Inspection contractors and harbour authorities who work from small vessels need an electric, tethered underwater vehicle (ROV). It must look closely at pipelines, moorings and hulls, and do light work there: clear debris, recover small objects and hold a tool. Crews service it on deck with hand tools, so a faulty unit must come out without stripping the vehicle.

The vehicle carries lights, sonar and two cameras that tilt. One arm swings, lifts, bends, rolls its wrist and grips. The vehicle may nose into the work at full thrust with its cameras foremost. It is set down on a rolling deck at up to 2 g. It must stop its thrust if the link fails or water gets in.

Twelve are built a year. It is a middle-priced product for its class: price matters, but a lost dive costs more than a better seal. The maker is a general engineering firm with machining, sheet, welding, printing and electronics assembly, and suppliers for mouldings, castings, forgings, extrusions and coatings.

| Need | Target or limit |
|---|---|
| Working depth, sea water | 1,000 m, IP68 |
| Surface supply | 1,100 V, 800 Hz, three-phase, 7.5 kW |
| Tether (existing) | 17 mm, aramid strength member, power cores, earth, one fibre |
| Thrust ahead / sideways / vertical | 1,100 / 500 / 600 N |
| Arm lift at full reach | 10 kg |
| Arm reach from its first joint | 650 mm |
| Grip | 80 mm opening, 400 N at the tips |
| Camera tilt | 80° up to 80° down |
| Length without arm / width / height | 1.75 / 0.85 / 1.2 m |
| Mass in air | 400 kg |
| Lifting, or hauling by the tether | 7 kN; 2 t bow shackle (21 mm jaw, 16 mm pin) |
| Trim | level, neutral to 2 kg light |

The designer's answer:

**What 1,000 m and a rolling deck ask for**

The sea presses with 1,025 × 9.81 × 1,000 = 10.06 MPa. Anything hollow must resist that, flood, or be filled with oil at the sea's own pressure. In air, 350 kg at 2 g gives 350 × 19.6 = 6.9 kN, so I use 7 kN.

**1. Let the frame flood**

- The frame is welded from 55 × 4 mm aluminium tube on skids of 60 × 6 mm box section. A litre of aluminium weighs 1.7 kg in sea water and a litre of steel 6.8 kg, and the float must carry either.
- Sealing the frame to gain lift fails in the box section. Its flat walls would see 10.06 × 54² / 12 / (6² / 6) = 407 MPa, far past yield. So the frame has drain and vent holes.
- Only the two round crossbars stay dry, at 10.06 × 25 / 4 = 63 MPa.
- Five cross beams have M8 holes every 60 mm, so saddles, ballast and anodes share one pattern.

**2. Float with foam, high up**

- The main float holds 84.6 kg of 400 kg/m³ foam. That is 211 litres, which lifts 217 − 85 = 132 kg.
- Empty pressure tubes are the alternative. A 130 mm tube with a 6 mm wall lifts 13.6 − 6.3 = 7.3 kg per metre, so 18 m would be needed, and one leak loses a whole tube.
- The float sits on top and the transformer, pump and ballast lie below, which keeps the vehicle upright. A smaller foam block supports the bow.
- The polyethylene skins are rotomoulded, which gives closed shells from simple moulds. The thruster wells have 2° of draft each way from the parting.

**3. Six thrusters, with the level ones at 25°**

- Each is designed for 350 N. Four at 25° to the keel give 4 × 350 × cos 25° = 1,269 N ahead and 592 N sideways. At 45° they would give only 990 N ahead, which misses the target. Two vertical ones give 700 N.
- 3.5 N m at 2,700 rpm is 990 W. A bare 148 mm propeller ideally needs 1,100 W for 350 N and a ducted one 780 W, so the duct is necessary. It clears the blades by 1.5 mm.
- A dry motor would have the sea pushing its 15 mm shaft inward with 10.06 × 177 = 1,780 N, five times the thrust. I fill the motors with oil instead. A 6202 bearing then takes little more than the propeller's thrust.
- Ducts and propellers are printed in PA12. Two hands of propeller at 36 a year each don't pay for moulds.

**4. Keep the oils apart**

- One compensator serves the transformer and junction box. Another serves the thrusters, tilt unit and valve cover. The hydraulic reservoir is the third volume. A worn shaft seal therefore cannot wet the 1,100 V parts.
- Each compensator's spring holds its oil about 0.25 to 0.55 bar above the sea, so a leak goes outward.

**5. Two dry pods for electronics**

- Rectifier and seven drives fill one 508 mm tray. Adding the control tray in line would make a pod of about 1,130 mm, but the posts guard only 1,025 mm between them. So there are two 620 mm pods.
- Their 130/108 mm tubes see 65 MPa, and 71 where the ends are bored out for the caps. The wall is set by the M5 cap screws tapped into its end, which leave 2.5 mm of metal on each side.
- The transformer gives 225 V between lines, and rectifying gives 225 × 1.35 = 304 V for the drives.
- The drives run only while the control board feeds their enable line. A silent fibre, leak or earth fault removes it.

**6. An arm that is strong at the ends of its travel**

Electric joints were considered. The tilt unit's geared drive is rated at 15 N m in a 90 mm wide housing, while the shoulder needs 10 × 9.81 × 0.652 = 64 N m for the payload alone. Three equal hydraulic cylinders do this with small joints. At 140 bar, a 25 mm bore and 12 mm rod push 6.87 kN and pull 5.29 kN.

| Axis | Payload or duty needs | Available at the worst position |
|---|---|---|
| Slew, heeled 10° | 12 N m | 5,289 × 0.0353 = 187 N m |
| Shoulder | 64 N m | 6,872 × 0.0353 = 243 N m |
| Elbow | 36 N m | 5,289 × 0.0246 = 130 N m |
| Wrist, 10 kg held 100 mm off axis | 10 N m | 15 N m |
| Jaw | 400 N | about 525 N, closed, before friction |
| Camera tilt, 10 kg set 40 mm off axis | 4 N m | 15 N m |

- With the slew stalled at the 160 bar relief, the shoulder hub carries about 350 N m. Over bushes 34.5 mm apart that is 10.1 kN, or 36 MPa on phenolic, which the laminate's maker must confirm.
- The wrist spindle is also the jaw's cylinder. Ring grooves feed it, so no hose turns.
- Links are laser-cut plates with milled blocks between them. Dowels carry the forearm's moment and screws only clamp.

**7. Cameras out in front, on a tongue**

- Both cameras sit on one shaft, turned through a 160:1 strain-wave gear. Two ribs carry a nosing load of 1,270 N into the bow cross tube.
- The main window is 34 mm of acrylic over a 60 mm opening.
- Polyethylene cheeks and aluminium crossbars guard the sonar and upper lamps.

**8. Bought parts, cables and hoses**

- Motors, gear, pump, valves, seals, connectors, sonar and beacon are bought.
- Connectors are keyed by voltage. The tether's strength member ends at a plate on the frame, so no pull reaches a plug.
- Camera cables have slack loops for the full tilt, and the arm's hoses bow out at each pivot.

**Making**

- Saw, cope and laser-cut the frame parts; weld in a jig; paint.
- Turn or mill the housings, then anodise or paint them.
- Ream the forearm's and tilt case's dowel holes through both mates before anodising. Spares then come as numbered sets.

**Assembly and service**

1. Fit masts, runners, transformer, oil block, junction box and tether termination.
2. Strap in thrusters and pods, then compensators, pump and valves.
3. Add arm, bow block, instruments and tilt unit.
4. Lower the float over its lifting post; add crossbars and cheeks.
5. Finish the harness, fill and bleed the oil circuits, and trim in a tank.

A level thruster comes off with two bands, a plug and an oil hose. A vertical one lifts out through its well with its mast, once four screws under the bridge, a plug and an oil hose are off. A pod draws straight out aft only after the stern thruster on its side is off, since the duct hangs about 15 mm into its way. The junction box comes out aft with the float in place, once the tether termination is off. The oil block drops from its two screws and comes out sideways, also under the float. Pod caps have jacking holes.

**Check against the brief**

Six changes asked for below aren't in the model that follows yet: the thicker tether mount, the bow bumper, more leak probes, the arm's sensors, the wrist bearing's shim and the lamps' heat sensors. All hold up its release.

- **Depth: met by calculation in the tubes, not yet shown in the windows.** The worst tube wall, at the lamp neck, sees 90 MPa against a yield of 240. The lamps' acrylic bends at 1.26 × 10.06 × (21 / 23)² = 10.6 MPa; its creep when warm must be worked out, and IP68 shown in a pressure test. A rating of 100 bar would end at 995 m, so the bought depth gauge and vent plugs are rated at 160 bar, against the sea's 100.6. Connectors, sonar, beacon and pump still need ratings from their makers.
- **Supply: not yet shown, even with the drives capped and at most 15 Ω in each of the tether's cores.** Six shafts take 5.9 kW, the pump 0.75 and the 24 V supply up to 0.5. With motor losses that would pass 7.5 kW, so the control board caps the drives' total input at 5.7 kW. With 0.6 into the 24 V supply, and 5% assumed lost in transformer and rectifier, that makes 6.3 / 0.95 = 6.6 kW at the vehicle. At 3.9 A, cores of 15 Ω lose another 3 × 3.9² × 15 = 0.7 kW, which makes 7.3 kW at the surface. Resistance and losses must be measured, and the cap lowered if either is higher. Full thrust ahead takes only four shafts, 4.0 kW, and stays, with the pump idle, if motors and drives lose under 30%.
- **Tether: met.** The termination takes 17 mm aramid tether; one fibre runs through.
- **Thrust: to be tested.** 1,269 / 592 / 700 N assumes an efficient duct. Going sideways, two thrusters run astern, and 500 N takes 296 N from each.
- **Arm: met by calculation.** It lifts 10 kg with 179 N m left at the shoulder for its own weight, reaches 762 mm (650 asked) and opens 100 mm (80 asked). Grip is to be tested.
- **Tilt: met,** 90° each way against 80°.
- **Size: met.** About 1,546 mm long with the bend restrictor, 758 mm wide over the post lamps and 1,050 mm high, within 1,750, 850 and 1,200.
- **Mass: met by estimate,** 350 kg of 400.
- **Set-down at 2 g: met in the skid rail, open elsewhere.** 7 kN midway between supports gives 7,000 × 311 / 4 / 21,250 = 26 MPa against 110. A landing on one corner must be worked out for the frame's welds and the saddles.
- **Lifting: met at the post, to be tested in the frame. Hauling by the tether: missed, with too little margin.** The post sees 7,000 / 140 = 50 MPa at its pin hole, against a yield of 205; the eye's 18 mm head and 22 mm hole suit the shackle. The welded tether mount is estimated at 99 MPa against 110 and must be tested. That is too little for hauling a load over a deck, and it holds only for a pull straight aft: as the stern leaves the water, the tether also pulls upward and bends the mount more. Its plate and ribs must first be thickened until 7 kN at the worst angle of lift gives at most 110 / 1.5 = 73 MPa.
- **Nosing load: missed off the tilt axis.** On the main lens, looking down, it puts 1,270 × 0.14 = 178 N m on a drive that stalls at 35. The tongue ribs' ends, estimated at 107 MPa against 110, must be tested. Only band friction holds the cameras lengthwise. A fixed bumper on the bow posts must meet the work before the lenses do. The length limit leaves 204 mm for it; its place, clear of view and arm, has to be worked out.
- **Trim: to be tested. Safe stop: missed for leaks into cameras, gyro bottle and lamps, otherwise to be tested.** The thicker tether mount and the bumper add weight, and lead can come off only at the stern. So the bumper must float its own weight, as the dry crossbars do. Only the pods have leak probes: water in the cameras, gyro bottle or lamps trips nothing, so these need probes too.
- **Exchange on deck: met.** The vertical thrusters' bands sit inside the float's wells, out of reach. So each mast is screwed to the bridge from below and lifts out with its thruster. Mast and foot stay within 87 mm of the shaft; an edge at 93 mm would pass the well's 95 mm waist with less to spare than a moulding holds. The oil block has no room for a flange, and screws from above would lie under the float. So its screws go up through its body, in the metal behind the gallery.
- **Price: not costed.** Parts and hours must be added up before release.

Three limits stay open. The arm has no position sensors and can reach the cameras and the starboard post lamp. It needs sensors that stop it short of them; until then the pilot must keep it clear. The wrist bearing's end clamping varies by about ±0.09 mm, so a shim must be sized from the measured parts.

The third is heat: at full power in warm air the lamps would overheat and could burn a hand on deck. So each LED board needs a heat sensor, beside a screw into the neck, that dims the lamp from 45 °C and puts it out at 50 °C.

design.py (build123d, millimetres) builds the pieces and their assembly, and ends with product, the parts list, where each made piece names the folder of its shop programs. Part 1 of 6:

FILE: design.py
"""Observation and light-work ROV: six thrusters, a tilting camera head and a five-function hydraulic arm.

Bow toward -x, port toward -y, runners on z = 0.
"""
import math
from collections import defaultdict
from contextlib import contextmanager
from functools import cache

from build123d import *


UP, DOWN, AFT, FORE, STARBOARD, PORT = (Vector(v) for v in ((0, 0, 1), (0, 0, -1), (1, 0, 0), (-1, 0, 0), (0, 1, 0), (0, -1, 0)))
SIDES, SIDE_NAMES = (-1, 1), ("port", "starboard")

# ---- Shop standards
PITCH = {3: 0.5, 4: 0.7, 5: 0.8, 6: 1, 8: 1.25, 10: 1.5, 12: 1.75, 20: 2.5}
CLEAR = {3: 3.4, 4: 4.5, 5: 5.5, 6: 6.6, 8: 9, 10: 11, 12: 13, 20: 21}
HEAD_D = {3: 5.5, 4: 7, 5: 8.5, 6: 10, 8: 13, 10: 16}
KEY = {3: 2.5, 4: 3, 5: 4, 6: 5, 8: 6, 10: 8}
ROOT = {10: 7.7, 12: 9.4}  # thread reliefs
FINE, FINE_CORE, RELIEF = 1.5, 1.6, 3  # fine threads: pitch, major less minor diameter, run-out
SEAL_GROOVE = {2: (1.5, 2.8), 2.5: (2, 3.4), 3.5: (2.75, 4.8)}  # O-ring cord: depth, width
MOUTH_SEAL, MOUTH_DEPTH, SPIGOT_L, SEAL_AT = 10, 24, 22, 4.5  # screwed caps, from their shoulder: seal land, thread's end, spigot, O-ring
PLAY, LEAD = 0.05, 0.5  # running fit, taken off the shaft; lead-in chamfer
CAP_PLAY, PILOT_PLAY, MILLED_PILOT_PLAY = 0.1, 0.03, 0.07  # wide sealed spigots, H8/f7 and masked from the coat; spigots that centre a gear, ground and milled
PORT_D, PORT_THREAD, PORT_DEPTH = 12, 12, 15  # M12 x 1.5 ports for connectors and hose unions
NIPPLE_D, NIPPLE_BORE = 5, 2.5  # M5 ports for the thin hoses
BLEED_SPOT = (10, 1)  # seat of an M5 bleed screw on a round face
SIGNAL_WAY, POWER_WAY = 6, 8  # for the leads, through a connector
SIGNAL_SLEEVE, POWER_SLEEVE = 20, 22  # no plug of 300 V or more fits a 24 V socket
CONNECTOR_L, UNION_L, NIPPLE_L = 55, 30, 22
BANJO_TAIL, ANGLE_TAIL = (18, 0, 8), (32, 0, 19)  # where the hose or the cable leaves
BAND_W, BAND_T, BAND_GROOVE = 12, 0.7, (13, 1.2)
TIE_W, TIE_T, TIE_Z, TIE_Y = 5, 1, 523, 100  # cable ties on the bow posts and the bow cross tube
GASKET_T, GASKET_GAP = 1.5, 1.2  # as cut, as squeezed
BOARD_T, BOARD_LIFT, MODULE_SOCKET = 1.6, 6, 8
BOARD_TOP = BOARD_LIFT + BOARD_T
WASHERS = {5: (5.3, 9, 1), 6: (6.4, 12, 1.6), 8: (8.4, 15, 1.6), 10: (10.5, 20, 2), 20: (21, 37, 3)}
WIDE_WASHER, TOOTHED = (13, 44, 3), {5: (5.3, 10, 0.6), 6: (6.4, 11, 0.7)}
EARTH_LUGS = {3: (3.2, 6.5, 14), 5: (5.3, 9, 18), 8: (8.4, 15, 24)}  # hole, ring, reach of the barrel
LUG_BARREL = (4, 9)
JOURNAL_PRESS, BEARING_PRESS, DOWEL_PRESS, SEAL_PRESS = 0.01, 0.02, 0.03, (0.3, 0.2)  # interference; a shaft seal's at its lip and its rim
SEAL_SQUEEZE = 0.12  # of a piston's, rod's or swivel's seal
BEARINGS = {"6001": (12, 28, 8), "6202": (15, 35, 11), "6803": (17, 26, 5), "6005": (25, 47, 12)}

# ---- Frame
TUBE_D, TUBE_WALL, ELBOW_R, COPE_BACK = 55, 4, 70, 10
TUBE_R = TUBE_D / 2
POST_X, SIDE_Y, TOP_Z, RAIL_Z = 540, 335, 620, 215
HOOP_X, CROSS_X, STRUT_X = (-195, 15), 440, (-100, 205)
BOX, BOX_WALL, CAP_T = 60, 6, 4
RUNNER_X, RUNNER_H = (-420, 490), 65
RUNNER_SCREW_X, RUNNER_GRIP = (-340, -90, 160, 410), 35
DRAIN_X, DRAIN_D, VENT_D = (-385, 460), 10, 6  # every hollow of the frame floods and drains, so that no weld bears the sea's pressure
HOOP_VENT, RAIL_VENT, STRUT_VENT = 30, 60, 40  # from each tube's ends
SKID_Z, SKID_TOP = RUNNER_H + BOX / 2, RUNNER_H + BOX
KNEE_X, BOW_RISE, STERN_RISE = (-411, 488), 50, 45
BOW_TOP, STERN_TOP = 243, 183
BOW_SLANT_L = (BOW_TOP - SKID_Z) / math.sin(math.radians(BOW_RISE))
STERN_SLANT_L = (POST_X - KNEE_X[1]) / math.cos(math.radians(STERN_RISE))
STERN_KNEE_Z = SKID_Z + STERN_SLANT_L * math.sin(math.radians(STERN_RISE))
BOW_CAP_L = BOX / math.sin(math.radians(BOW_RISE))
RAIL_START_X = KNEE_X[0] + BOW_CAP_L / 2 - (RAIL_Z - SKID_Z) / math.tan(math.radians(BOW_RISE))
BEAM, BEAM_WALL, BEAM_X = 40, 8, (-420, -240, 75, 255, 460)
BEAM_PITCH, BEAM_HOLES = 60, 10  # M8 mounting row through both walls
BEAM_TOP, BEAM_UNDER = RAIL_Z + BEAM / 2, RAIL_Z - BEAM / 2
PLATE_T = 8
GUSSET = [(TUBE_R + 15, TUBE_R), (174, TUBE_R), (205, 90), (205, 150), (180, 175), (TUBE_R, 175), (TUBE_R, TUBE_R + 15)]
STUD_AT = (60, 55)  # float stud, from the corner of rail and cross tube
BRIDGE_X, BRIDGE_W, BRIDGE_T = sum(HOOP_X) / 2, 344, 12
DECK_W, DECK_ARM = 120, 30  # plate that carries the junction box
TETHER_PLATE, TETHER_SCREWS = (94, DECK_W, 12), (20, 32)  # on the stern cross tube, in line with the deck
TETHER_RIB_Y, TETHER_RIB_X, TETHER_RIB_Z = 52, (300, 400, 490), 580  # two ribs tie it under the tube to the deck: toe, ends of the belly, its underside
RIB_TOE = 6
TETHER_D, TETHER_POT, TETHER_DROP, TETHER_FOOT, TETHER_BOOT = 17, (40, 64), 40, (64, 84, 10), 130  # termination and its bend restrictor

# ---- Float, bow block and lifting post
FLOAT_Z, FLOAT_W, FLOAT_EDGE, SKIN = TOP_Z + TUBE_R, 720, 15, 6
FLOAT_SIDE = [(-470, 60, 60), (533, 45, 45), (488, 114, 90), (262, -28, 350), (-330, 72, 250), (-540, 180, 95)]  # centres and radii, from its underside
WELL_Y, WELL_D, WELL_EDGE, DRAFT = 215, 190, 14, 2
FLOAT_PARTING = (FLOAT_SIDE[-1][1], FLOAT_SIDE[2][1] - 10, 50)  # the mould's: height at the bow, at the stern, and x of the step
STUD_D, STUD_L, STUD_HOLE, STUD_RECESS, STUD_SEAT = 12, 330, 20, 64, 255
RECESS_CORNER = 6
LIFT_D, LIFT_THREAD, LIFT_HOLE, LIFT_RECESS, LIFT_SEAT = 40, 20, 42, 130, 288
LIFT_L, LIFT_STUDS, EYE_PIN = 315, (52, 26), (5, 16)  # a cross pin locks the eye
LIFT_KEY, LIFT_PIN_Z = (30, 24, 11), -42  # flats in the bridge stop the post turning, and a cross pin keeps its nut on
EYE_R, EYE_HOLE, EYE_H, EYE_T, EYE_HEAD = 26, 22, 64, 30, (18, 42)  # its head takes the 21 jaw and 16 pin of a 2 t bow shackle
FILL_D, FILL_X, FILL_PLUG_T, FOAM_CURE = 50, (-320, 130, 380), 4, 1  # the foam goes in, and the air out, through these holes; it shrinks as it cures
FILL_FLANGE = (58, 1.5)  # the plugs are spun on by it
INSERT_D, INSERT_L = 18, 36
BLOCK_X, BLOCK_W, BLOCK_H, BLOCK_EDGE, BLOCK_SKIN = (-518, -50), 300, 172, 14, 4  # long enough to float the flooded frame
BLOCK_SEAM, BLOCK_BEAD = 80, (8, 3)  # bead along the parting: below the top; radius, height
BLOCK_PAD = (-50, 125, 4, 8)  # raised panel on its front: from y, to y, height, edge
BLOCK_BOLTS = [(BEAM_X[0], -1.5 * BEAM_PITCH), (BEAM_X[1], 0.5 * BEAM_PITCH), (BEAM_X[0], 1.5 * BEAM_PITCH)]
BLOCK_HOLE, BLOCK_FILLS, BLOCK_CURE = 12, [(-470, 0), (-100, 0)], 0.7  # its smaller core shrinks less
SPREADER_T, FLOAT_WASHER_D, BLOCK_WASHER_D = 6, 48, 36

# ---- Cheeks and crossbars
CHEEK_T = 15
CHEEK = [(-837, 1018, 32), (-745, 950, 82), (-738, 803, -60), (-490, 695, 30), (-186, 697, 32), (-537, 998, 52)]
CHEEK_SCREWS = [(-467, 906), (-542, 810), (-437, 710), (-265, 710)]
BARS, BAR_D, BAR_WALL, BAR_KEY = [(-835, 1017), (-653, 925)], 50, 4, 18
PLUG_FLANGE, PLUG_SPIGOT = 20, 15

# ---- Thrusters, measured along the shaft from the motor's back
VECTOR, THRUSTER_Z = 25, 488
BOW_THRUSTER, STERN_THRUSTER, VERTICAL_Z = (-388, 165), (235, 305), 640
CAN_D, CAN_L, CAN_THREAD, CAN_PORT_R = 75, 130, 66, 22
TAIL_BEARING_Z, HALL_Z, HALL_D, HALL_GAP = 14, 22, (29, 55.7), (118, 186)  # the board is open between these angles
WAVE_WASHER, WAVE_ROOM, WAVE_PRESS = (21, 27, 0.3), 2, 0.3  # the tail bearing slides in its seat against it: inside, outside, thickness; fitted height; drawn into the ring
STATOR_Z, STATOR_L, STATOR_D, MAGNET_D = 34, 70, 60, 35
ROTOR_Z, ROTOR_L = 26, 74  # the magnets overhang the stator and end 1.4 over the Hall latches
CLOCK_PIN, CLOCK_AT = (3, 24, 6), (24, 30)  # one pin times board and stator: size, length, depth in the can; radius, angle
CAN_EARTH, NOSE_BLEED_Z = (23, 130, 238), 189.5  # earth lug: radius, angle, heading; bleed screw under the seal
THRUST_BEARING_Z, RING_GROOVE = 150, (37, 1.6)
NOSE_CONE, NOSE_END, NOSE_D, NOSE_SCREW_R = (150, 185), 200, 50, 19.5
SHAFT_D, SHAFT_STEP, SHAFT_SEAL, SHAFT_SHOULDER, SHAFT_END, DRIVE_PIN_Z = 20, (16, 25), (15, 26, 7), 250, 274, 217
DUCT_Z, DUCT_L, DUCT_D, DUCT_BORE, DUCT_HUB_T = 215, 60, 176, 151, 8
STRUTS, STRUT_T = 4, 5
PROP_D, PROP_PITCH, PROP_HUB_D, PROP_HUB, BLADES = 148, 110, 38, (214, 258), 4  # 3.5 N m and 350 N at 2700 rpm
BLADE_Z, BLADE = 242, [(16, 34, 7), (45, 50, 5), (78, 62, 3.5)]  # radius, chord, thickness
HANGER_Z, HANGER_GAP, HANGER_SLOT, THRUSTER_BANDS = (40, 155), 6, 62, (55, 140)
MAST_OUT = 80
MAST_FOOT, MAST_SCREWS = (70, MAST_OUT - CAN_D / 2 - HANGER_GAP, 10), (22, 10)  # within the duct's radius, so that mast and thruster lift out through the float's well
MAST_MID = MAST_OUT - MAST_FOOT[1] / 2
CRADLE_W, CRADLE_LIP, CRADLE_KEY = 24, 4, (88, 108)

# ---- Pressure housings, transformer can and their saddles
POD_X, POD_Y, POD_L, POD_D, POD_BORE, POD_FLANGE, POD_LIFT = -325, 180, 620, 130, 108, 22, 50
POD_PORTS, POD_PORT_R, CAP_SCREWS, CAP_PLUG = 6, 35, 12, 28
JACK_TURN, JACK_THREAD = 15, 10  # two M5 holes in each flange jack the cap out
TRAY_L, TRAY_W, TRAY_T, TRAY_DROP, TRAY_BEND_R = 508, 97, 3, 23, 4
HEAT_X, HEAT_L, HEAT_SCREW_Y, HEAT_PLAY = (220, 295, 370, 445), 30, 18, 0.2  # greased blocks lead the tray's heat to the wall
TRAY_TONGUE, TRAY_SCREW, TRAY_WAY, TRAY_VENT = (40, 30), (12, 19), (25, 20), 6
TRAY_GROMMET = (14, 23, 1.5)  # bore, flange and its thickness
STATION_X, STATION_PITCH, STATIONS, STATION_Y = 200, 38, 8, 30
POD_BOARD, POD_BOARD_X, POD_BOARD_SCREW = (140, 76), 110, 60
RECTIFIER, DRIVE_STATIONS, CONVERTER, MONITOR, MULTIPLEXER = 0, range(1, STATIONS), 1, 3, 5  # their stations on the trays
RECTIFIER_SIZE, DRIVE_SIZE, CONVERTER_SIZE, MONITOR_SIZE, MULTIPLEXER_SIZE = (36, 45), (36, 24), (110, 26), (20, 36), (130, 30)  # length, height
LEAK_PROBE, LEAK_DROP = (12, 10, 3), 47  # on the outer heat bridges, where water from either cap gathers: its middle under the pod's axis
DOCK_X, DOCK_SIZE = 496, (20, 38)  # the aft cap's coiled leads plug in here, so that cap and tray come out each on its own
TANK_X, TANK_L, TANK_D, TANK_BORE, TANK_FLANGE, TANK_LIFT = -262, 500, 180, 158, 16, 15
TANK_PORT_R, TANK_BOSS, TOROID, TANK_SCREWS, TANK_BLEED = 55, (70, 15), (150, 126), 6, 65
TIE_ROD, SPIDER_T, SPIDER_NOTCH = (430, 20), 12, (36, 8)  # rod: length, depth in the cap; notches for leads, oil and air: width, depth
STACK_SOCKET, STACK_SOCKET_Y = (20, 16), -50  # the aft cap's coiled cores plug in here, so that cap and stack come out each on its own
SADDLE_Z, SADDLE_BAND = (-10, 24), 15  # faces and band, from the line of its screws
DECK_SADDLE, CAMERA_SADDLE = (45, BEAM_PITCH / 2, 8), (34, 24, 5)  # half width, screws off centre, their size
LONG_GRIP, SHORT_GRIP, CAMERA_GRIP = 45, 8, 6
POD_Z, TANK_Z = BEAM_TOP + POD_LIFT + POD_D / 2, BEAM_TOP + TANK_LIFT + TANK_D / 2

# ---- Junction box
JBOX_X, JBOX_TOP, JBOX = 225, 577, (230, 220, 88)
CASE_WALL, CASE_FLOOR, CASE_CORNER, JBOX_LID_T = 14, 15, 12, 10
JBOX_HANGERS, JBOX_PORT_Y, JBOX_PORT_Z, TERMINAL_SCREW = (85, 121), (-75, -25, 25, 75), 48, 55
JBOX_FLANGE = (22, 10)  # screwed up from below, so that the box comes out aft with the float in place
JBOX_EARTH, JBOX_BLEED, JBOX_DRAIN = (60, 70), (90, 0), (80, 0)
OIL_BLOCK_X, OIL_BLOCK, OIL_GALLERY = 84, (38, 160, 40), (-4, 27)
OIL_HANGERS, OIL_SCREW_SEAT = [(10, -35), (10, 35)], 10  # screwed up from below, behind the gallery, so that the block comes out with the float in place
OIL_OUTLETS, OIL_OUTLET_PITCH = 7, 18  # for the six thrusters and the valve cover

# ---- Hydraulic supply
COMP_D, COMP_L, COMP_LIFT, COMP_NOSE, COMP_Y = 100, 258, 55, 66, (-240, 120, 0)
COMP_PORT_R, OIL_SWITCH_PROBE = 30, 44  # hose, fill coupling and relief valve round a switch that trips with a third of the oil left
COMP_BORE, COMP_JOINT, COMP_THREAD, COMP_END, COMP_VENT = 80, 140, 90, 14, 28
COMP_RIM, COMP_CROWN, COMP_SKIRT, COMP_FOLD, COMP_SEAT, COMP_PISTON_D, DIAPHRAGM_T = (160, 163), 150, 76, 120, 11, 72, 1.5  # 70 of stroke hold 0.3 l
COMP_SPRING = dict(wire=4.5, outer=60, active_coils=11, free_length=260, fitted_length=COMP_CROWN - 10 - COMP_SEAT)  # 0.55 to 0.25 bar over the sea
COMP_Z = BEAM_UNDER - COMP_LIFT - COMP_D / 2
PUMP_X, PUMP_Y, PUMP_L, PUMP_PORT_R = 210, 240, 330, 28
MANIFOLD_X, MANIFOLD_W, MANIFOLD_T, GALLERY = (-20, 215), 110, 36, (11, 16)
VALVE_X, VALVE_PITCH, VALVES, VALVE, WORK_PORT_Y, VALVE_SCREW_Y = 54, 32, 5, (26, 76, 38), 24, 33
RELIEF_PLATE_T, DRAIN_PORT_X, MANIFOLD_BLEED_X = 14, 36, 198
COVER_X, COVER_H, COVER_SINK, COVER_OIL_Y, VALVE_BOARD = 20, 89, 29, -24, (130, 66)
BALLAST, BALLAST_SEAT, ANODE, ANODE_SEAT = (110, 60, 35), 20, (110, 36, 20), 10
BALLAST_AT = [(4, -240, DOWN), (4, -180, UP), (4, -120, DOWN), (4, -60, UP)]  # beam, y, side: it floats level and a little light
ANODE_AT = [(2, -240, DOWN), (3, -120, DOWN), (4, 0, DOWN), (4, 180, UP)]
BEAM_CLIP, ARM_CLIP = (25, 22, 8), (15, 16, 6)  # P-clips for the arm's hoses: bore, reach, screw

# ---- Instruments on the port rail
LINK_GAP, LINK_W, LINK_L, LINK_RAIL_BANDS = 9, 32, 100, 40
BEACON_X, BEACON_D, BEACON_L, BEACON_LINK_X, BEACON_BANDS = -465, 65, 235, -323, 25
BEACON_COLLAR = (68, 158, 172)
GYRO_X, GYRO_D, GYRO_L, GYRO_LEAN, GYRO_LINK_X, GYRO_BANDS = 290, 105, 215, 27, 372, 8
GYRO_THREAD, GYRO_CAP, GYRO_END, GYRO_PORT = 88, 35, 28, 18
GAUGE_X, GAUGE_D, GAUGE_L, CLIP_X, CLIP_REACH, CLIP_T = -365, 30, 170, -215, 24, 1

# ---- Sonar and lamps
SONAR_D, SONAR_L, SONAR_HEAD, SONAR_BOOT, SONAR_LEAN, SONAR_OFF, SONAR_CLAMP, SONAR_PORT = 112, 245, (120, 32), (106, 43), 8, 90, 50, 28
SONAR_BLOCK, SONAR_BAR_BANDS = (70, 32), 24
LAMP_D, LAMP_FLATS, LAMP_BODY, LAMP_THREAD = 90, 84, (-20, 30), 36  # measured forward from the pivot
NECK_D, NECK_CONE, BEZEL_D, BEZEL_Z, BEZEL_THREAD = (50, 76), 48, 88, (56, 115), 72
THERMAL_PAD_T = 0.5
LED_Z, LED_ROOM, LED_BOARD_D, LED_SCREW_R, LAMP_RIM, LAMP_LIP, LAMP_OPENING = 64, 53, 52, 20, 90, 10, 58
LAMP_GLASS, REFLECTOR = (62, 23), (34, 42, 10)  # the window bears on the reflector: its throat, mouth and height
YOKE_W, YOKE_T, YOKE_BEND_R, YOKE_REACH, YOKE_NOSE, YOKE_BANDS, YOKE_STRIP = 80, 3, 4, 50, 15, 19, 24
POST_LAMP_Z, BAR_LAMP_Y, BAR_LAMP_RISE, BAR_LAMP_DIP = 332, 290, 65, 22

# ---- Tilt unit and cameras, measured to port from the centre line
TILT_AT, TILT, TILT_RANGE = (-692, 0, 420), 49, 90
TILT_R, TILT_H, TILT_BROW, TILT_W = 61, 192, (70, 45), 90
TILT_WALL, TILT_ROOF, TILT_FLOOR, TILT_SINK = 15, 24, 14, 4.5
TILT_IN = TILT_W / 2 - TILT_FLOOR
TILT_LID_SCREWS = [(53.5, 0), (53.5, 90), (50, 180), (-35, 180), (-53.5, 70), (-53.5, 0), (0, -53.5)]
TILT_DOWELS, TILT_PORT_Y = [(53.5, 45), (-53.5, 35)], (130, 95)
TILT_FIX = [(x, z) for x in (-25, 35) for z in (-14, 28)]
TILT_BOARD, TILT_BOARD_AT = (64, 90), (8, 108)
TILT_SHAFT_D, TILT_SEAL, TILT_END, TILT_FLAT, TILT_FLANGE = 17, (17, 28, 7), 56, 6, (40, 23, 30)
TILT_FLOAT, TILT_NIP, END_WASHER, CAMERA_PLATE_T = 0.2, 0.4, (26, 5), 10  # end float; the shaft ends short, so that the washers clamp the plates
GEAR_RATIO, GEAR_D, GEAR_Z, GEAR_T, GEAR_MESH, GEAR_SCREW_R, CUP_SCREW_R = 160, 84, -2, 10, 60, 38.5, 14.5
GEAR_PILOT, CARRIER_BORE, ENCODER_D = 2, 66, 54  # the lid centres the carrier, and the carrier the circular spline
TILT_SHOULDER, TILT_RELIEF = 19.5, 16.8  # the shaft is relieved between its bearing seats
SLEEVE_D, SLEEVE_Z, TILT_STATOR, TILT_STATOR_Z, TILT_MAGNET_D = 30, (-23, 8), (70, 16), -21, 42
GROMMET = (6, 8, 8)
SHELF_X, SHELF_W, SHELF_T, SHELF_SCREWS = (-728, -520), 110, 12, [(x, y) for x in (-580, -540) for y in (-35, 35)]
TONGUE_X, TONGUE_W, TONGUE_T = -600, 144, 10
TONGUE_RIB_Y, TONGUE_RIB_KNEE = 64, (-490, 586)  # two ribs beside the shelf take the vehicle's thrust on the camera head into the tube
CAMERA_LIFT, CAMERA_BANDS, CAMERA_CAP, CAMERA_NOSE, CAMERA_LIP, CAMERA_PLATE = 9, 38, 10, 14, 8, (100, 68)
# diameter, length behind and before the tilt axis, cap thread, bezel thread, bezel diameter, offset from the axis
MAIN_CAMERA, PILOT_CAMERA = (112, 88, 140, 92, 106, 124, 0), (95, 65, 120, 75, 90, 100, 40)
GLASS = {MAIN_CAMERA: (90, 34, 60), PILOT_CAMERA: (74, 28, 48)}  # plain discs, 10 MPa at 1000 m: diameter, thickness, bore of the seat
GLASS_SEAL, GLASS_LEDGE = 7, 14  # O-ring from the dry face; thickness of the seat
BEZEL_NOTCHES, BEZEL_NOTCH, BEZEL_LINE = 16, (8, 2.5, 12), (20, 1.3, 0.5)  # diameter, depth, length; from the front, width, depth

# ---- Arm
SLEW_AT = Vector(-505, 250, 104)
SLEW, SHOULDER, ELBOW, ROLL, GAPE = 53, 21, -42, -40, 8
SLEW_RANGE, SHOULDER_RANGE, ELBOW_RANGE, JAW_STROKE = (-35, 55), (-45, 45), (-100, 10), 11  # the stroke opens each finger by 22 degrees
TURRET_L, UPPER_L, FOREARM_L = 80, 280, 220
PIN_D, PIN_PRESS, PIN_HEAD, PIN_THREAD = 16, 0.04, 22, (12, 17)
SLEW_PIN_D, SLEW_BUSH, SLEW_HUB = 20, (24, 30, 22), 68  # bush: seat, flange, length; 25 MPa with the shoulder stalled
BUSH_D, BUSH_FLANGE, BUSH_L = 20, (26, 1), 17.5
CLEVIS_R, CLEVIS_FLOOR, CLEVIS_SCREW, CLEVIS_TURNS = 14, 17.5, 26, (45, 200)
FOOT_T, LUG_ROOT = 20, 70
HUB_W, BOSS_R, FORK_W, FORK_GAP, LUG_R = 52, 20, 37, 17, 15
LEVER, ELBOW_LEVER, FORK_FLOOR = 50, 43, 22
KNUCKLE_FLOOR = -14  # the knuckle's fork ends behind the elbow pin, so that its hub and neck are solid
END_PLAY = 0.4
ARM_GAP, SLEW_GAP = (hub + 2 * BUSH_FLANGE[1] + END_PLAY for hub in (HUB_W, SLEW_HUB))
ARM_ANODE, ARM_ANODE_SEAT = (26, 8), 4  # each link has its own, since the bushes insulate it
TURRET_ANODE, UPPER_ANODE, FOREARM_ANODE = (38, 0), (80, -5), (110, 8)  # each on a screw that holds nothing else
BASE_BACK, BASE_T, BASE_SIZE, BASE_BOLTS, BASE_NOTCH, BASE_NOSE = 70, 15, 104, 80, (-2, 23), 24  # 4 x M10 on an 80 square
CYL_D, CYL_BORE, ROD_D, CYL_CLOSED, STROKE = 40, 25, 12, 174, 71
CYL_TAIL, CYL_FLOOR, CYL_END, CYL_THREAD, CYL_FLAT, CYL_PORTS = 17, 22, 134, 30, 19, (24.5, 110)
CYL_MOUTH = (27, 106)  # wider from here on, so that the piston's seal goes past the port unharmed
GLAND_Z, PISTON_L, EYE_SHANK, ROD_THREAD, ROD_EYE = (111, 140), 13, 32, (10, 14), (13, 16, 18)
PISTON_SEAL, PISTON_BAND, PISTON_PLAY = (17.5, 2, 3.2), (22, 7, 4.2), 0.3  # grooves: root, start, width
ROD_SEAL, ROD_BAND, WIPER, ROD_PLAY = (16.9, 2.2), (15, 4.2), (ROD_D, 18, 3.5), 0.2  # grooves: root, width
GLAND_MOUTH = 30.5  # an O-ring here keeps the sea out of the gland's thread
OIL_BAR, RELIEF_BAR = 140, 160  # the pump's; the port reliefs', at which the arm gives way
CYL_PULL = round(OIL_BAR / 10 * math.pi / 4 * (CYL_BORE ** 2 - ROD_D ** 2))  # newtons, on the rod's side
PAD_D, PISTON_PAD = 16, 4  # pads on piston and gland end the stroke and let the oil in behind
ROD_L = CYL_CLOSED - CYL_FLOOR - PISTON_PAD - EYE_SHANK
CYL_MID = CYL_CLOSED + STROKE / 2
SHOULDER_ANCHOR = (CYL_MID, -round(LEVER * math.cos(math.radians(45))))
ELBOW_ANCHOR = (UPPER_L - CYL_MID, round(ELBOW_LEVER * math.cos(math.radians(55))))
ELBOW_LUG = Vector(ELBOW_LEVER, 0).rotate(Axis.Z, 90 - sum(ELBOW_RANGE) / 2)
SLEW_ANCHOR = Vector(-CYL_MID, -SHOULDER_ANCHOR[1]).rotate(Axis.Z, sum(SLEW_RANGE) / 2)  # behind the slew axis
UPPER_PLATE = [(0, 0, 22), (*SHOULDER_ANCHOR, 16), (246, -43, -20), (UPPER_L, 0, 22), (*ELBOW_ANCHOR, 17)]
RIB_D = 14
ELBOW_STOP = Vector(UPPER_L, 0) + (ELBOW_LUG + ELBOW_LUG.normalized().rotate(Axis.Z, 90) * (LUG_R + RIB_D / 2 + 0.2)).rotate(Axis.Z, ELBOW_RANGE[1])
UPPER_SPACERS = [(110, -5), (175, -5), tuple(ELBOW_STOP)[:2]]  # the knuckle's lever stops on the last
FOREARM_GAP, KNUCKLE_BLOCK, KNUCKLE_SCREWS, KNUCKLE_FILLET = 72, (23, 78, 32, 56), [(43, 44), (58, 44)], 6.5  # the wrist motor lies under its block
ARM_DOWEL, KNUCKLE_DOWELS, WRIST_DOWELS = (8, 16), [(30, 44), (71, 44)], (27, 54)  # they carry the arm's moment into the forearm's plates, and the screws only clamp
FOREARM_PLATE = [(40, -12, 14), (130, -22, 14), (196, -16, 14), (196, 20, 14), (171, 47, 11), (30, 44, 14)]
RIBS = [(86 + 28 * k, 47) for k in range(4)]
WRIST_X, WRIST_D, WRIST_CONE, WRIST_NOSE, WRIST_SCREWS = 132, 84, 74, 62, (41, 66)
WRIST_L = FOREARM_L - WRIST_X
WRIST_BEARING_Z, SPINDLE_D, SPINDLE_SEALS, SPINDLE_FEEDS, SPINDLE_FLANGE = 10, 36, (31, 52, 83), (41, 72), (56, 98)
SWIVEL_SEAL, FEED_GROOVE = (43.5, 3.2), (33, 4, 1)  # seals lie in the housing: root, width; the spindle's grooves: root, width, ramps
WRIST_DRAIN = (41, 27, 24.5)  # the bearing runs in oil, which drains to the return line: room's bore and end, port
GUIDE_RING, GUIDE_Z, SPINDLE_PLAY = (39, 5.6), 61, 0.15
WRIST_MOTOR, WRIST_MOTOR_FLANGE, WRIST_MOTOR_SCREW_R = (60, 106), 8, 35  # size OMM 12.5
WRIST_SHAFT, WRIST_DRIVE_PIN, WRIST_MOTOR_PORT = (16, 30), (5, 24, 4.5), (11, 31, 80)  # its shaft; cross pin: size, length, z; ports: x, y, behind the flange
JAW_FLOOR, JAW_GLAND_Z, JAW_PISTON, JAW_THREAD, JAW_PILOT = 38, 76, (45, PISTON_L), 13.5, (24, 4)
JAW_MOUTH_Z = 68  # as wide as the barrels' mouths from here on
PALM_T, PALM_SCREWS, FINGER_PIVOT, FINGER_BOSS = 12, (19.5, 10), Vector(36, 35), 12
FINGER_T, FINGER_GAP, FINGER_SHIFT, FINGER_PIN_D, CRANK_PIN_D, FINGER_SPIGOT = 6, 60, 3.5, 12, 16, 8
CRANK, LINK, LINK_T, LINK_EYES, CROSS_PIN = Vector(20, -22), 23, 8, (6, 11.5), (6, 8)
CROSSHEAD = (21, 7, 30, 20)  # behind and before its pins, height, width
FINGER = [(0, 0, 12), (*tuple(CRANK)[:2], 10), (68, -70, -52), (133, -34, 3), (106, -15, 9), (62, -3, 11)]
FINGER_BRACES = [(62, -3), (106, -15)]

# ---- Cables and hoses: diameter and jacket
SIGNAL, POWER, MOTOR, OIL, OIL_LINE = (7, "black rubber"), (10, "black rubber"), (10, "#80661a rubber"), (10, "#b8962a rubber"), (5, "#b8962a rubber")
FEED_HOSE, WORK_HOSE, MULTICORE, DATA_LEAD, HALL_WIRE = (8, "black rubber"), (5, "black rubber"), (4, "black rubber"), (1.5, "grey plastic"), (0.6, "blue plastic")
CORES, EARTH_WIRE = [(1.5, f"{colour} plastic") for colour in ("brown", "black", "white")], (2, "green plastic")
PAIR = [(1.5, f"{colour} plastic") for colour in ("red", "black")]
POWER_CORES, BUS_CORES, CORE_R = [(2.9, finish) for _, finish in CORES], [(2.7, finish) for _, finish in PAIR], 2.4  # single cores of 3 and 2.5 mm2 in ETFE; four go through a connector on this radius
FIBRE, FIBRE_LEAD, SENSOR, THIN_LEAD, LINK_LEAD = (7, "black rubber"), (2, "yellow plastic"), (5, "black rubber"), (2.5, "black rubber"), (5.5, "black rubber")
EARTH_CORE, BOND_STRAP = (1.5, "green plastic"), (4, "green plastic")
TRAY_EARTH, TANK_EARTH, LUG_T = (32, -27), (0, -66), 0.8  # where the trays and the transformer can are earthed
BONDS = {"port": (-210, 8), "transformer": (90, 0), "starboard": (210, 10)}  # each can's strap: y on the fourth beam, screw of its aft cap
CORE_TURN, TANK_LOOPS, TANK_LOOP = 3, (67, 44), [(25, 13), (70, 18), (115, 20), (160, 22), (205, 25), (240, 27)]  # degrees between the toroids' leads; the cap's loops: radii; angle, depth
VALVE_LOOP = (16, 21, 14, 18)  # each solenoid's wires lie in a hairpin under the board, so that the cover lifts 120: radius, y of its bend, heights out and back
LANE_R, LANE_SPREAD, LANE_BEND = 45, 134, 40  # the pods' wiring lies along their roofs
SERVICE_LOOP = [(19, 38, 20), (25, 40, 85), (29, 40, 150), (33, 39, 215), (37, 34, 275), (43, 23, 335)]  # from the aft cap: depth, radius, angle
DOCK_PITCH, DOCK_RING = 3.6, (14, 25)  # the leads on the socket block's top, in two rows; radius and turn of those on its end
HALL_PLUG, LED_PLUG, VALVE_PLUGS, TILT_PLUGS = (11.5, -17.5), (0, -20), ((-52, 10), 21, -27), ((-9, 38), (12, 39), (0, -39.5))  # where the leads meet the boards
CONTROL_INLETS, CONTROL_LINK, CONTROL_OIL = ((-62, 12), (-62, -4)), (44, 14), (58, 0)
CONTROL_LEAK, CONTROL_MONITOR = (-62, -17), (58, -14)
CONTROL_LAMPS, CONTROL_OUTLETS = [(20 * k - 30, -32) for k in range(4)], [(13.5 * (k - 3.5), 33) for k in range(8)]
FUSE_INLETS, FUSE_OUTLETS = ((-50, 0), (-63, 0)), [(23 * k - 32, s * 31) for s in SIDES for k in range(4)]
FUSE_POLE, BUS_LEVELS, BUS_BEND = 7.62, (34, 40), 20  # pitch of the fuse board's contacts; the plus and minus cores over the tray


# ======================================================================== Modelling helpers
def frame(origin, z, x=None):
    return Location(Plane(origin=origin, z_dir=z, x_dir=x))


def span(origin, x, y):
    return frame(origin, Vector(x).cross(Vector(y)), x)


def upright(origin, z, y=UP):
    return frame(origin, z, Vector(y).cross(Vector(z)))


def point(at, x=0, y=0, z=0):
    return (at * Pos(x, y, z)).position


def way(at, x=0, y=0, z=0):
    return point(at, x, y, z) - at.position


def ring(radius, count, start=0):
    return [(radius * math.cos(a), radius * math.sin(a)) for a in (math.radians(start + 360 * k / count) for k in range(count))]


def four(x, y):
    return [(i * x, j * y) for i in SIDES for j in SIDES]


def half_section(*points):
    """Sketch to revolve about Z, from (diameter, z) corners; a third number chamfers that corner."""
    corners = []
    for before, (d, z, *chamfer_size), after in zip(points[-1:] + points[:-1], points, points[1:] + points[:1]):
        here = Vector(d / 2, z)
        corners += [here + (Vector(p[0] / 2, p[1]) - here).normalized() * chamfer_size[0] for p in (before, after)] if chamfer_size else [here]
    with BuildSketch(Plane.XZ) as sketch:
        Polygon(*corners, align=None)
    return sketch.sketch


def outline(discs, plane=Plane.XY, grow=0):
    """Sketch of the taut line round (x, y, radius) discs, anticlockwise; a negative radius is a hollow, 0 a corner."""
    discs = [(Vector(x, y), r + grow) for x, y, r in discs]
    normals = []
    for (a, ra), (b, rb) in zip(discs, discs[1:] + discs[:1]):
        normals.append((b - a).normalized().rotate(Axis.Z, -math.degrees(math.acos((ra - rb) / (b - a).length))))
    with BuildSketch(plane) as sketch:
        with BuildLine():
            for k, (centre, r) in enumerate(discs):
                come, go, (after, r_after) = normals[k - 1], normals[k], discs[(k + 1) % len(discs)]
                if r:
                    TangentArc(centre + come * r, centre + go * r, tangent=come.rotate(Axis.Z, 90))
                Line(centre + go * r, after + go * r_after)
        make_face()
    return sketch.sketch


def bore(d, depth):
    """A plain hole down from each location."""
    Cylinder(d / 2, depth, align=(Align.CENTER, Align.CENTER, Align.MAX), mode=Mode.SUBTRACT)


def tapped(d, depth, pitch=None, drilled=None):
    """A tapped hole down from each location, with its core hole running on."""
    pitch = pitch or PITCH[d]
    bore(d, depth)
    bore(d - pitch, drilled or depth + math.ceil(2 * pitch))


def port(drilled):
    tapped(PORT_D, PORT_DEPTH, FINE, drilled)


def sleeve(inner, outer, z0, z1, mode=Mode.ADD):
    revolve(half_section((inner, z0), (outer, z0), (outer, z1), (inner, z1)), Axis.Z, mode=mode)


def seal_groove(d, z, cord, inside=False):
    depth, width = SEAL_GROOVE[cord]
    sleeve(*((d - 1, d + 2 * depth) if inside else (d - 2 * depth, d + 1)), z - width / 2, z + width / 2, Mode.SUBTRACT)


def inside_groove(d, groove, z):
    """Root and width, from z on."""
    sleeve(d - 1, groove[0], z, z + groove[1], Mode.SUBTRACT)


def bleed_seat(radius, z):
    """Where a bleed screw sits on top of a round piece."""
    return frame((0, radius - BLEED_SPOT[1], z), (0, 1, 0))


def bleed_port(seat, drilled):
    with Locations(seat):
        Cylinder(BLEED_SPOT[0] / 2, 2 * BLEED_SPOT[1], align=(Align.CENTER, Align.CENTER, Align.MIN), mode=Mode.SUBTRACT)
        tapped(NIPPLE_D, 7, drilled=drilled)


def slab(x0, x1, y0, y1, z0, z1, mode=Mode.ADD):
    with Locations(((x0 + x1) / 2, (y0 + y1) / 2, (z0 + z1) / 2)):
        Box(abs(x1 - x0), abs(y1 - y0), abs(z1 - z0), mode=mode)


def hexagon(flats, z):
    with BuildSketch(Plane.XY.offset(z)) as sketch:
        RegularPolygon(flats / 2, 6, major_radius=False)
    return sketch.sketch


def on(z, points, flip=False):
    """Places on the plane z, looking up or down."""
    return Locations(*(Pos(x, y, z) * Rot(180 * flip, 0, 0) for x, y in points))


def thread(male, d, pitch, z0, z1, x=0, y=0):
    return {"male": male, "d": d, "pitch": pitch, "from": [x, y, z0], "to": [x, y, z1]}


# ======================================================================== Frame
def round_tube(length, coped_start=False, coped_end=False, d=TUBE_D, wall=TUBE_WALL):
    """Along X; a coped end is measured to the axis of the tube that it meets, which lies along Z."""
    with BuildPart() as tube:
        with BuildSketch(Plane.YZ.offset(COPE_BACK * coped_start)):
            Circle(d / 2)
            Circle(d / 2 - wall, mode=Mode.SUBTRACT)
        extrude(amount=length - COPE_BACK * (coped_start + coped_end))
        for x in [0] * coped_start + [length] * coped_end:
            with Locations((x, 0)):
                Hole(TUBE_R)
    return tube.part


def box_section(length, start, end):
    """Along X, with ends mitred by these angles."""
    with BuildPart() as section:
        with BuildSketch():
            Polygon(*[(x + y * math.tan(math.radians(mitre)), y) for x, mitre, y in
                      ((0, start, -BOX / 2), (length, end, -BOX / 2), (length, end, BOX / 2), (0, start, BOX / 2))], align=None)
        extrude(amount=BOX / 2, both=True)
        Box(4 * length + 4 * BOX, BOX - 2 * BOX_WALL, BOX - 2 * BOX_WALL, mode=Mode.SUBTRACT)
    return section.part


def make_bow_post():
    return round_tube(TOP_Z - ELBOW_R - BOW_TOP - CAP_T)


def make_stern_post():
    return round_tube(FLOAT_Z - STERN_TOP - CAP_T)


def make_bow_rail():
    return round_tube(POST_X + HOOP_X[0] - 2 * ELBOW_R)


def make_stern_rail():
    return round_tube(POST_X - HOOP_X[1] - ELBOW_R, coped_end=True)


def vented_tube(length, vent, coped=False):
    """Drilled through both walls near each end, along Y: the air leaves above and the water below."""
    with BuildPart() as tube:
        add(round_tube(length, coped, coped))
        with Locations(Plane.XZ), Locations((vent, 0), (length - vent, 0)):
            Hole(VENT_D / 2)
    return tube.part


def make_hoop_tube():
    return vented_tube(2 * (SIDE_Y - ELBOW_R), HOOP_VENT)


def make_cross_tube():
    return vented_tube(2 * SIDE_Y, RAIL_VENT, coped=True)


def make_strut():
    """Its vent looks aft; it drains into the skid."""
    length = RAIL_Z - SKID_TOP
    with BuildPart() as strut:
        add(round_tube(length, coped_end=True))
        with Locations((length - STRUT_VENT, 0, TUBE_R)):
            bore(VENT_D, TUBE_R)
    return strut.part


def make_lower_rail():
    length = POST_X - RAIL_START_X
    with BuildPart() as rail:
        with Locations((-TUBE_D, 0)):
            add(round_tube(length + TUBE_D, coped_end=True))
        split(bisect_by=Plane((0, 0, 0), z_dir=UP.rotate(Axis.Y, BOW_RISE)))
        with Locations((RAIL_VENT, 0), (length - RAIL_VENT, 0)):
            Hole(VENT_D / 2)
    return rail.part


def make_elbow():
    with BuildPart() as elbow:
        with BuildSketch(Plane.XZ), Locations((ELBOW_R, 0)):
            Circle(TUBE_R)
            Circle(TUBE_R - TUBE_WALL, mode=Mode.SUBTRACT)
        revolve(axis=Axis.Z, revolution_arc=90)
    return elbow.part


def make_skid_rail():
    with BuildPart() as rail:
        add(box_section(KNEE_X[1] - KNEE_X[0], BOW_RISE / 2, -STERN_RISE / 2))
        for places, d in ((RUNNER_SCREW_X, 6), (DRAIN_X, DRAIN_D)):
            with Locations(*(frame((x - KNEE_X[0], -BOX / 2, 0), (0, -1, 0)) for x in places)):
                bore(d, BOX_WALL)
        for places, d in (([CLIP_X], 5), (STRUT_X, DRAIN_D)):
            with Locations(*(frame((x - KNEE_X[0], BOX / 2, 0), (0, 1, 0)) for x in places)):
                bore(d, BOX_WALL)
    return rail.part


def make_bow_slant():
    return box_section(BOW_SLANT_L, BOW_RISE / 2, BOW_RISE - 90)


def make_stern_slant():
    return box_section(STERN_SLANT_L, STERN_RISE / 2, (STERN_RISE - 90) / 2)


def make_stern_upright():
    return box_section(STERN_TOP - STERN_KNEE_Z, (90 - STERN_RISE) / 2, 0)


def box_cap(length):
    with BuildPart() as cap:
        with BuildSketch():
            RectangleRounded(length, BOX, 2)
            Circle(5, mode=Mode.SUBTRACT)  # the frame floods and drains
        extrude(amount=CAP_T)
    return cap.part


def make_bow_cap():
    return box_cap(round(BOW_CAP_L))


def make_stern_cap():
    return box_cap(BOX)


def make_post_cap():
    with BuildPart() as cap:
        with BuildSketch():
            Circle(TUBE_R - TUBE_WALL - 0.1)
            Circle(3, mode=Mode.SUBTRACT)  # vent
        extrude(amount=CAP_T)
    return cap.part


def make_beam():
    with BuildPart() as beam:
        with BuildSketch(Plane.YZ):
            Rectangle(BEAM, BEAM)
            Rectangle(BEAM - 2 * BEAM_WALL, BEAM - 2 * BEAM_WALL, mode=Mode.SUBTRACT)
        extrude(amount=SIDE_Y - BEAM / 2, both=True)
        with GridLocations(2 * SIDE_Y, 0, 2, 1):
            Hole(TUBE_R)
        with Locations(Plane.XZ), GridLocations(BEAM_PITCH, 0, BEAM_HOLES, 1):
            Hole(8 / 2)
    return beam.part


def flat_plate(length, width, thickness, holes=(), hole_d=0, corner=3):
    with BuildPart() as plate:
        with BuildSketch():
            RectangleRounded(length, width, corner)
            for centre in holes:
                with Locations(centre):
                    Circle(hole_d / 2, mode=Mode.SUBTRACT)
        extrude(amount=thickness)
    return plate.part


def make_gusset():
    with BuildPart() as gusset:
        with BuildSketch():
            Polygon(*GUSSET, align=None)
            with Locations(STUD_AT):
                Circle(STUD_D / 2, mode=Mode.SUBTRACT)
        extrude(amount=PLATE_T / 2, both=True)
    return gusset.part


def make_lift_bridge():
    d, flats, _ = LIFT_KEY
    with BuildPart() as bridge:
        add(flat_plate(HOOP_X[1] - HOOP_X[0] - TUBE_D, BRIDGE_W, BRIDGE_T, [(x, s * (WELL_Y - MAST_MID) + y) for s in SIDES for x, y in four(*MAST_SCREWS)], CLEAR[6]))
        with BuildSketch():
            Circle(d / 2 + 0.2)
            Rectangle(2 * d, flats + 0.4, mode=Mode.INTERSECT)
        extrude(amount=BRIDGE_T, mode=Mode.SUBTRACT)
    return bridge.part


DECK_X = (HOOP_X[1] + CROSS_X) / 2


def make_box_deck():
    with BuildPart() as deck:
        with BuildSketch():
            RectangleRounded(CROSS_X - HOOP_X[1] - TUBE_D, DECK_W, 3)
            with Locations((JBOX_X - DECK_X, 0)), GridLocations(2 * JBOX_HANGERS[0], 0, 2, 1):
                SlotCenterToCenter(2 * JBOX_HANGERS[1], DECK_ARM, rotation=90)
        extrude(amount=PLATE_T)
        with Locations((JBOX_X - DECK_X, 0)), Locations(*four(*JBOX_HANGERS)):
            Hole(6 / 2)
        with Locations(*((OIL_BLOCK_X + x - DECK_X, y) for x, y in OIL_HANGERS)):
            Hole(6 / 2)
    return deck.part


TETHER_X = CROSS_X + TUBE_R + TETHER_PLATE[0] / 2


def make_tether_plate():
    return flat_plate(*TETHER_PLATE, four(*TETHER_SCREWS), 8)


def tube_rib(*corners):
    """Plate coped to a cross tube, which lies along Z: X aft and Y up from its axis."""
    with BuildPart() as rib:
        with BuildSketch():
            Polygon(*corners, align=None)
            Circle(TUBE_R, mode=Mode.SUBTRACT)
        extrude(amount=PLATE_T / 2, both=True)
    return rib.part


def make_tether_rib():
    (toe, fore, aft), end = (x - CROSS_X for x in TETHER_RIB_X), TUBE_R + TETHER_PLATE[0] - RIB_TOE
    deck, plate, belly = -PLATE_T / 2, -TETHER_PLATE[2] / 2, TETHER_RIB_Z - TOP_Z
    return tube_rib((toe, deck), (toe, deck - RIB_TOE), (fore, belly), (aft, belly), (end, plate - RIB_TOE), (end, plate), (0, plate), (0, deck))


TONGUE_Z = TILT_AT[2] + TILT_H + SHELF_T
TONGUE_ROOT = -CROSS_X - math.sqrt(TUBE_R ** 2 - (TONGUE_Z - TOP_Z) ** 2)
TONGUE_MID = (TONGUE_X + TONGUE_ROOT) / 2


def make_tongue():
    return flat_plate(TONGUE_ROOT - TONGUE_X, TONGUE_W, TONGUE_T, [(x - TONGUE_MID, y) for x, y in SHELF_SCREWS], CLEAR[8])

def make_tongue_rib():
    top, toe, (knee, belly) = TONGUE_Z - TOP_Z, TONGUE_X + CROSS_X + RIB_TOE, TONGUE_RIB_KNEE
    return tube_rib((0, top), (toe, top), (toe, top - RIB_TOE), (knee + CROSS_X, belly - TOP_Z), (0, belly - TOP_Z))


def slotted_plate(z0, out):
    """Thruster plate: X along the thruster's shaft, Y out from it."""
    with BuildPart() as plate:
        with BuildSketch():
            with Locations((z0, CAN_D / 2 + HANGER_GAP)):
                RectangleRounded(HANGER_Z[1] - z0, out - CAN_D / 2 - HANGER_GAP, 2, align=Align.MIN)
            with Locations(*((z, HANGER_SLOT + PLATE_T / 2) for z in (*THRUSTER_BANDS, sum(THRUSTER_BANDS) / 2))):  # the middle slot is spare
                RectangleRounded(BAND_W + 4, PLATE_T, 1, mode=Mode.SUBTRACT)
            with Locations((sum(CRADLE_KEY) / 2, CAN_D / 2 + HANGER_GAP)):
                Rectangle(CRADLE_KEY[1] - CRADLE_KEY[0] + 0.4, 2 * CRADLE_LIP, mode=Mode.SUBTRACT)
        extrude(amount=PLATE_T / 2, both=True)
    return plate.part


def make_thruster_hanger():
    return slotted_plate(HANGER_Z[0], TOP_Z - PLATE_T / 2 - THRUSTER_Z)


def make_thruster_mast():
    return slotted_plate(TOP_Z + BRIDGE_T / 2 + MAST_FOOT[2] - VERTICAL_Z, MAST_OUT)


def make_mast_foot():
    return flat_plate(*MAST_FOOT, four(*MAST_SCREWS), 6)


def base_notch():
    """Way for the slew cylinder: X to port, Y up."""
    with BuildSketch() as notch, Locations((BASE_NOTCH[0], 0)):
        RectangleRounded(BASE_SIZE, 2 * BASE_NOTCH[1], 12, align=(Align.MIN, Align.CENTER))
    return notch.sketch


def make_arm_foot():
    with BuildPart() as foot:
        slab(SLEW_AT.Y - SIDE_Y + BOX / 2, BASE_SIZE / 2 + 4, -BASE_SIZE / 2 - 4, BEAM_UNDER - SLEW_AT.Z, 0, FOOT_T)
        extrude(base_notch(), FOOT_T, mode=Mode.SUBTRACT)
        with GridLocations(BASE_BOLTS, BASE_BOLTS, 2, 2):
            Hole(10 / 2)
    return foot.part


def make_anchor_lug():
    reach = SIDE_Y - BOX / 2 - SLEW_AT.Y + SLEW_ANCHOR.Y
    with BuildPart() as lug:
        extrude(outline([(0, 0, LUG_R), (reach, LUG_R - LUG_ROOT, 0), (reach, LUG_R, 0)]), (FORK_W - FORK_GAP) / 2)
        Hole(PIN_D / 2)
    return lug.part


def make_runner():
    with BuildPart() as runner:
        slab(*RUNNER_X, -BOX / 2, BOX / 2, 0, RUNNER_H)
        with on(0, [(x, 0) for x in RUNNER_SCREW_X], flip=True):
            CounterBoreHole(CLEAR[6] / 2, 8, RUNNER_H - RUNNER_GRIP)
        with Locations(*((x, 0) for x in DRAIN_X)):
            Hole(DRAIN_D / 2)
    return runner.part


# ======================================================================== Float, bow block, cheeks
STUDS = four(CROSS_X - STUD_AT[0], SIDE_Y - STUD_AT[1])
FLOAT_H = max(y + r for _, y, r in FLOAT_SIDE)


def rims(body, places, low, high):
    """Edges that run round upright holes, between these radii."""
    return [e for e in body.edges() if e.geom_type != GeomType.LINE and any(all(low - 0.01 < math.dist(tuple(e @ t)[:2], p) < high + 0.01 for t in (0.1, 0.6)) for p in places)]


@cache
def float_body(inset):
    slope, waist, well = math.tan(math.radians(DRAFT)), FLOAT_PARTING[0], WELL_D + 2 * inset
    wells = [(BRIDGE_X, s * WELL_Y) for s in SIDES]
    with BuildPart() as core:  # drafted both ways from the parting
        revolve(half_section((0, -1), (well + 2 * slope * (waist + 1), -1), (well, waist), (well + 2 * slope * (FLOAT_H + 1 - waist), FLOAT_H + 1), (0, FLOAT_H + 1)), Axis.Z)
    with BuildPart() as body:
        extrude(outline(FLOAT_SIDE, Plane.XZ, -inset), FLOAT_W / 2 - inset, both=True)
        fillet(body.edges().filter_by(Axis.Y, reverse=True), FLOAT_EDGE - inset)
        with Locations(*wells):
            add(core.part, mode=Mode.SUBTRACT)
        fillet(rims(body, wells, well / 2 + 1, well / 2 + slope * FLOAT_H), WELL_EDGE - inset)
        for places, recess, seat in ((STUDS, STUD_RECESS, STUD_SEAT), ([(BRIDGE_X, 0)], LIFT_RECESS, LIFT_SEAT)):
            floor, depth = recess / 2 + inset, FLOAT_H - seat + inset
            with on(seat - inset, places):
                Cone(floor, floor + slope * depth, depth, align=(Align.CENTER, Align.CENTER, Align.MIN), mode=Mode.SUBTRACT)
            fillet(rims(body, places, floor, floor), RECESS_CORNER + min(inset, SKIN))
            fillet([e for e in rims(body, places, floor, floor + slope * depth) if e.center().Z > seat + RECESS_CORNER + 1], WELL_EDGE - inset)
    return body.part


def float_ways():
    """For studs and lifting post: cut in the skin after moulding, and cast round greased rods in the foam."""
    for places, d in ((STUDS, STUD_HOLE), ([(BRIDGE_X, 0)], LIFT_HOLE)):
        with Locations(*places):
            Hole(d / 2)


INSERTS = [frame((x, s * FLOAT_W / 2, z - FLOAT_Z), (0, s, 0)) for s in SIDES for x, z in CHEEK_SCREWS]


def make_float_skin():
    with BuildPart() as skin:
        add(float_body(0))
        add(float_body(SKIN), mode=Mode.SUBTRACT)
        with Locations(*INSERTS):
            bore(INSERT_D, SKIN + 2)
        with on(0, [(x, 0) for x in FILL_X], flip=True):
            bore(FILL_D, SKIN + 2)
        float_ways()
    return skin.part


def make_float_foam():
    """Cast upside down: the skin is packed with hollow spheres, and slow resin is run in between them in lifts of 40, each left to cool."""
    with BuildPart() as foam:
        add(float_body(SKIN + FOAM_CURE))
        float_ways()
        with Locations(*INSERTS):
            bore(INSERT_D, INSERT_L)
    return foam.part


def make_float_insert():
    with BuildPart() as insert:
        revolve(half_section((0, 0), (INSERT_D, 0, LEAD), (INSERT_D, -INSERT_L, 1), (0, -INSERT_L)), Axis.Z)
        for z in (-16, -28):  # keys for the foam
            sleeve(INSERT_D - 3, INSERT_D, z, z + 4, Mode.SUBTRACT)
        tapped(8, 22)
    return insert.part


@cache
def block_body(inset):
    (bead, proud), (y0, y1, rise, edge) = BLOCK_BEAD, BLOCK_PAD
    sunk = bead - proud
    with BuildPart() as pad:
        slab(BLOCK_X[0] - rise + inset, BLOCK_X[0] + 2 * BLOCK_EDGE, y0 + inset, y1 - inset, BLOCK_EDGE - BLOCK_H + inset, -BLOCK_EDGE - inset)
        fillet(pad.edges(), edge - inset)
    with BuildSketch(Plane.XY.offset(-BLOCK_SEAM)) as parting, Locations((sum(BLOCK_X) / 2, 0)):
        RectangleRounded(BLOCK_X[1] - BLOCK_X[0] - 2 * sunk, BLOCK_W - 2 * sunk, BLOCK_EDGE - sunk)
    with BuildPart() as body:
        slab(BLOCK_X[0] + inset, BLOCK_X[1] - inset, inset - BLOCK_W / 2, BLOCK_W / 2 - inset, inset - BLOCK_H, -inset)
        fillet(body.edges(), BLOCK_EDGE - inset)
        path = parting.sketch.wire()
        with BuildSketch(Plane(path @ 0, z_dir=path % 0)):
            Circle(bead - inset)
        sweep(path=path)
        add(pad.part)
    return body.part


def make_block_skin():
    with BuildPart() as skin:
        add(block_body(0))
        add(block_body(BLOCK_SKIN), mode=Mode.SUBTRACT)
        with Locations(*BLOCK_FILLS):
            bore(FILL_D, BLOCK_SKIN + 2)
        with Locations(*BLOCK_BOLTS):
            Hole(BLOCK_HOLE / 2)
    return skin.part


def make_block_foam():
    with BuildPart() as foam:
        add(block_body(BLOCK_SKIN + BLOCK_CURE))
        with Locations(*BLOCK_BOLTS):
            Hole(BLOCK_HOLE / 2)
    return foam.part


def make_float_washer():
    return make_ring(CLEAR[STUD_D], FLOAT_WASHER_D, SPREADER_T)


def make_block_washer():
    return make_ring(CLEAR[8], BLOCK_WASHER_D, SPREADER_T)


def make_lifting_post():
    (low, high), (key, flats, key_l) = LIFT_STUDS, LIFT_KEY
    neck = LIFT_THREAD - 4
    with BuildPart() as post:
        revolve(half_section((0, -low), (LIFT_THREAD, -low, 2), (LIFT_THREAD, -key_l - 4), (neck, -key_l - 4), (neck, -key_l), (key, -key_l, 1), (key, 0), (LIFT_D, 0, 1), (LIFT_D, LIFT_L, 1),
                             (neck, LIFT_L), (neck, LIFT_L + 5), (LIFT_THREAD, LIFT_L + 5), (LIFT_THREAD, LIFT_L + high, 2), (0, LIFT_L + high)), Axis.Z)
        for s in SIDES:
            slab(-key, key, s * flats / 2, s * key, -key_l, 0, Mode.SUBTRACT)
        with Locations(*(frame((0, 0, z), (0, 1, 0)) for z in (LIFT_L + EYE_PIN[1], LIFT_PIN_Z))):  # drilled with eye and nut screwed home; drawn in each piece
            Hole(EYE_PIN[0] / 2)
    return post.part


def make_lifting_eye():
    with BuildPart() as eye:
        extrude(outline([(-LIFT_D / 2, 0, 0), (LIFT_D / 2, 0, 0), (0, EYE_H, EYE_R)]), EYE_T / 2, both=True)
        for s in SIDES:
            slab(-LIFT_D, LIFT_D, EYE_HEAD[1], 2 * EYE_H, s * EYE_HEAD[0] / 2, s * EYE_T, Mode.SUBTRACT)
        with Locations((0, EYE_H)):
            Hole(EYE_HOLE / 2)
        with Locations(frame((0, 0, 0), (0, -1, 0))):
            tapped(LIFT_THREAD, LIFT_STUDS[1] + 4)
        with Locations((0, EYE_PIN[1])):
            Hole(EYE_PIN[0] / 2)
    return eye.part


CHEEK_HOLES = [(CHEEK_SCREWS, 8), (BARS, 10), ([(x, z - BAR_KEY) for x, z in BARS], 5)]


@cache
def make_port_cheek():
    with BuildPart() as cheek:
        extrude(outline(CHEEK), CHEEK_T)
        for places, d in CHEEK_HOLES:
            with on(CHEEK_T, places):
                CounterSinkHole(CLEAR[d] / 2, 1.12 * d, counter_sink_angle=90)
    return cheek.part


def make_starboard_cheek():
    with BuildPart() as cheek:
        add(mirror(make_port_cheek(), Plane.YZ, mode=Mode.PRIVATE))
    return cheek.part


def make_crossbar():
    """Round and closed by solid plugs, it stays dry and lifts the bow: 63 MPa in its wall at 1000 m."""
    # the pinhole that vents its closing weld is welded shut last, and isn't drawn
    return round_tube(FLOAT_W - 2 * PLUG_FLANGE, d=BAR_D, wall=BAR_WALL)


def make_bar_plug():
    spigot, end = BAR_D - 2 * BAR_WALL - 0.2, -PLUG_FLANGE - PLUG_SPIGOT
    with BuildPart() as plug:
        revolve(half_section((0, 0), (BAR_D, 0, LEAD), (BAR_D, -PLUG_FLANGE), (spigot, -PLUG_FLANGE), (spigot, end, 1), (0, end)), Axis.Z)
        tapped(10, 23)
        with Locations((0, -BAR_KEY)):
            tapped(5, 12)
    return plug.part
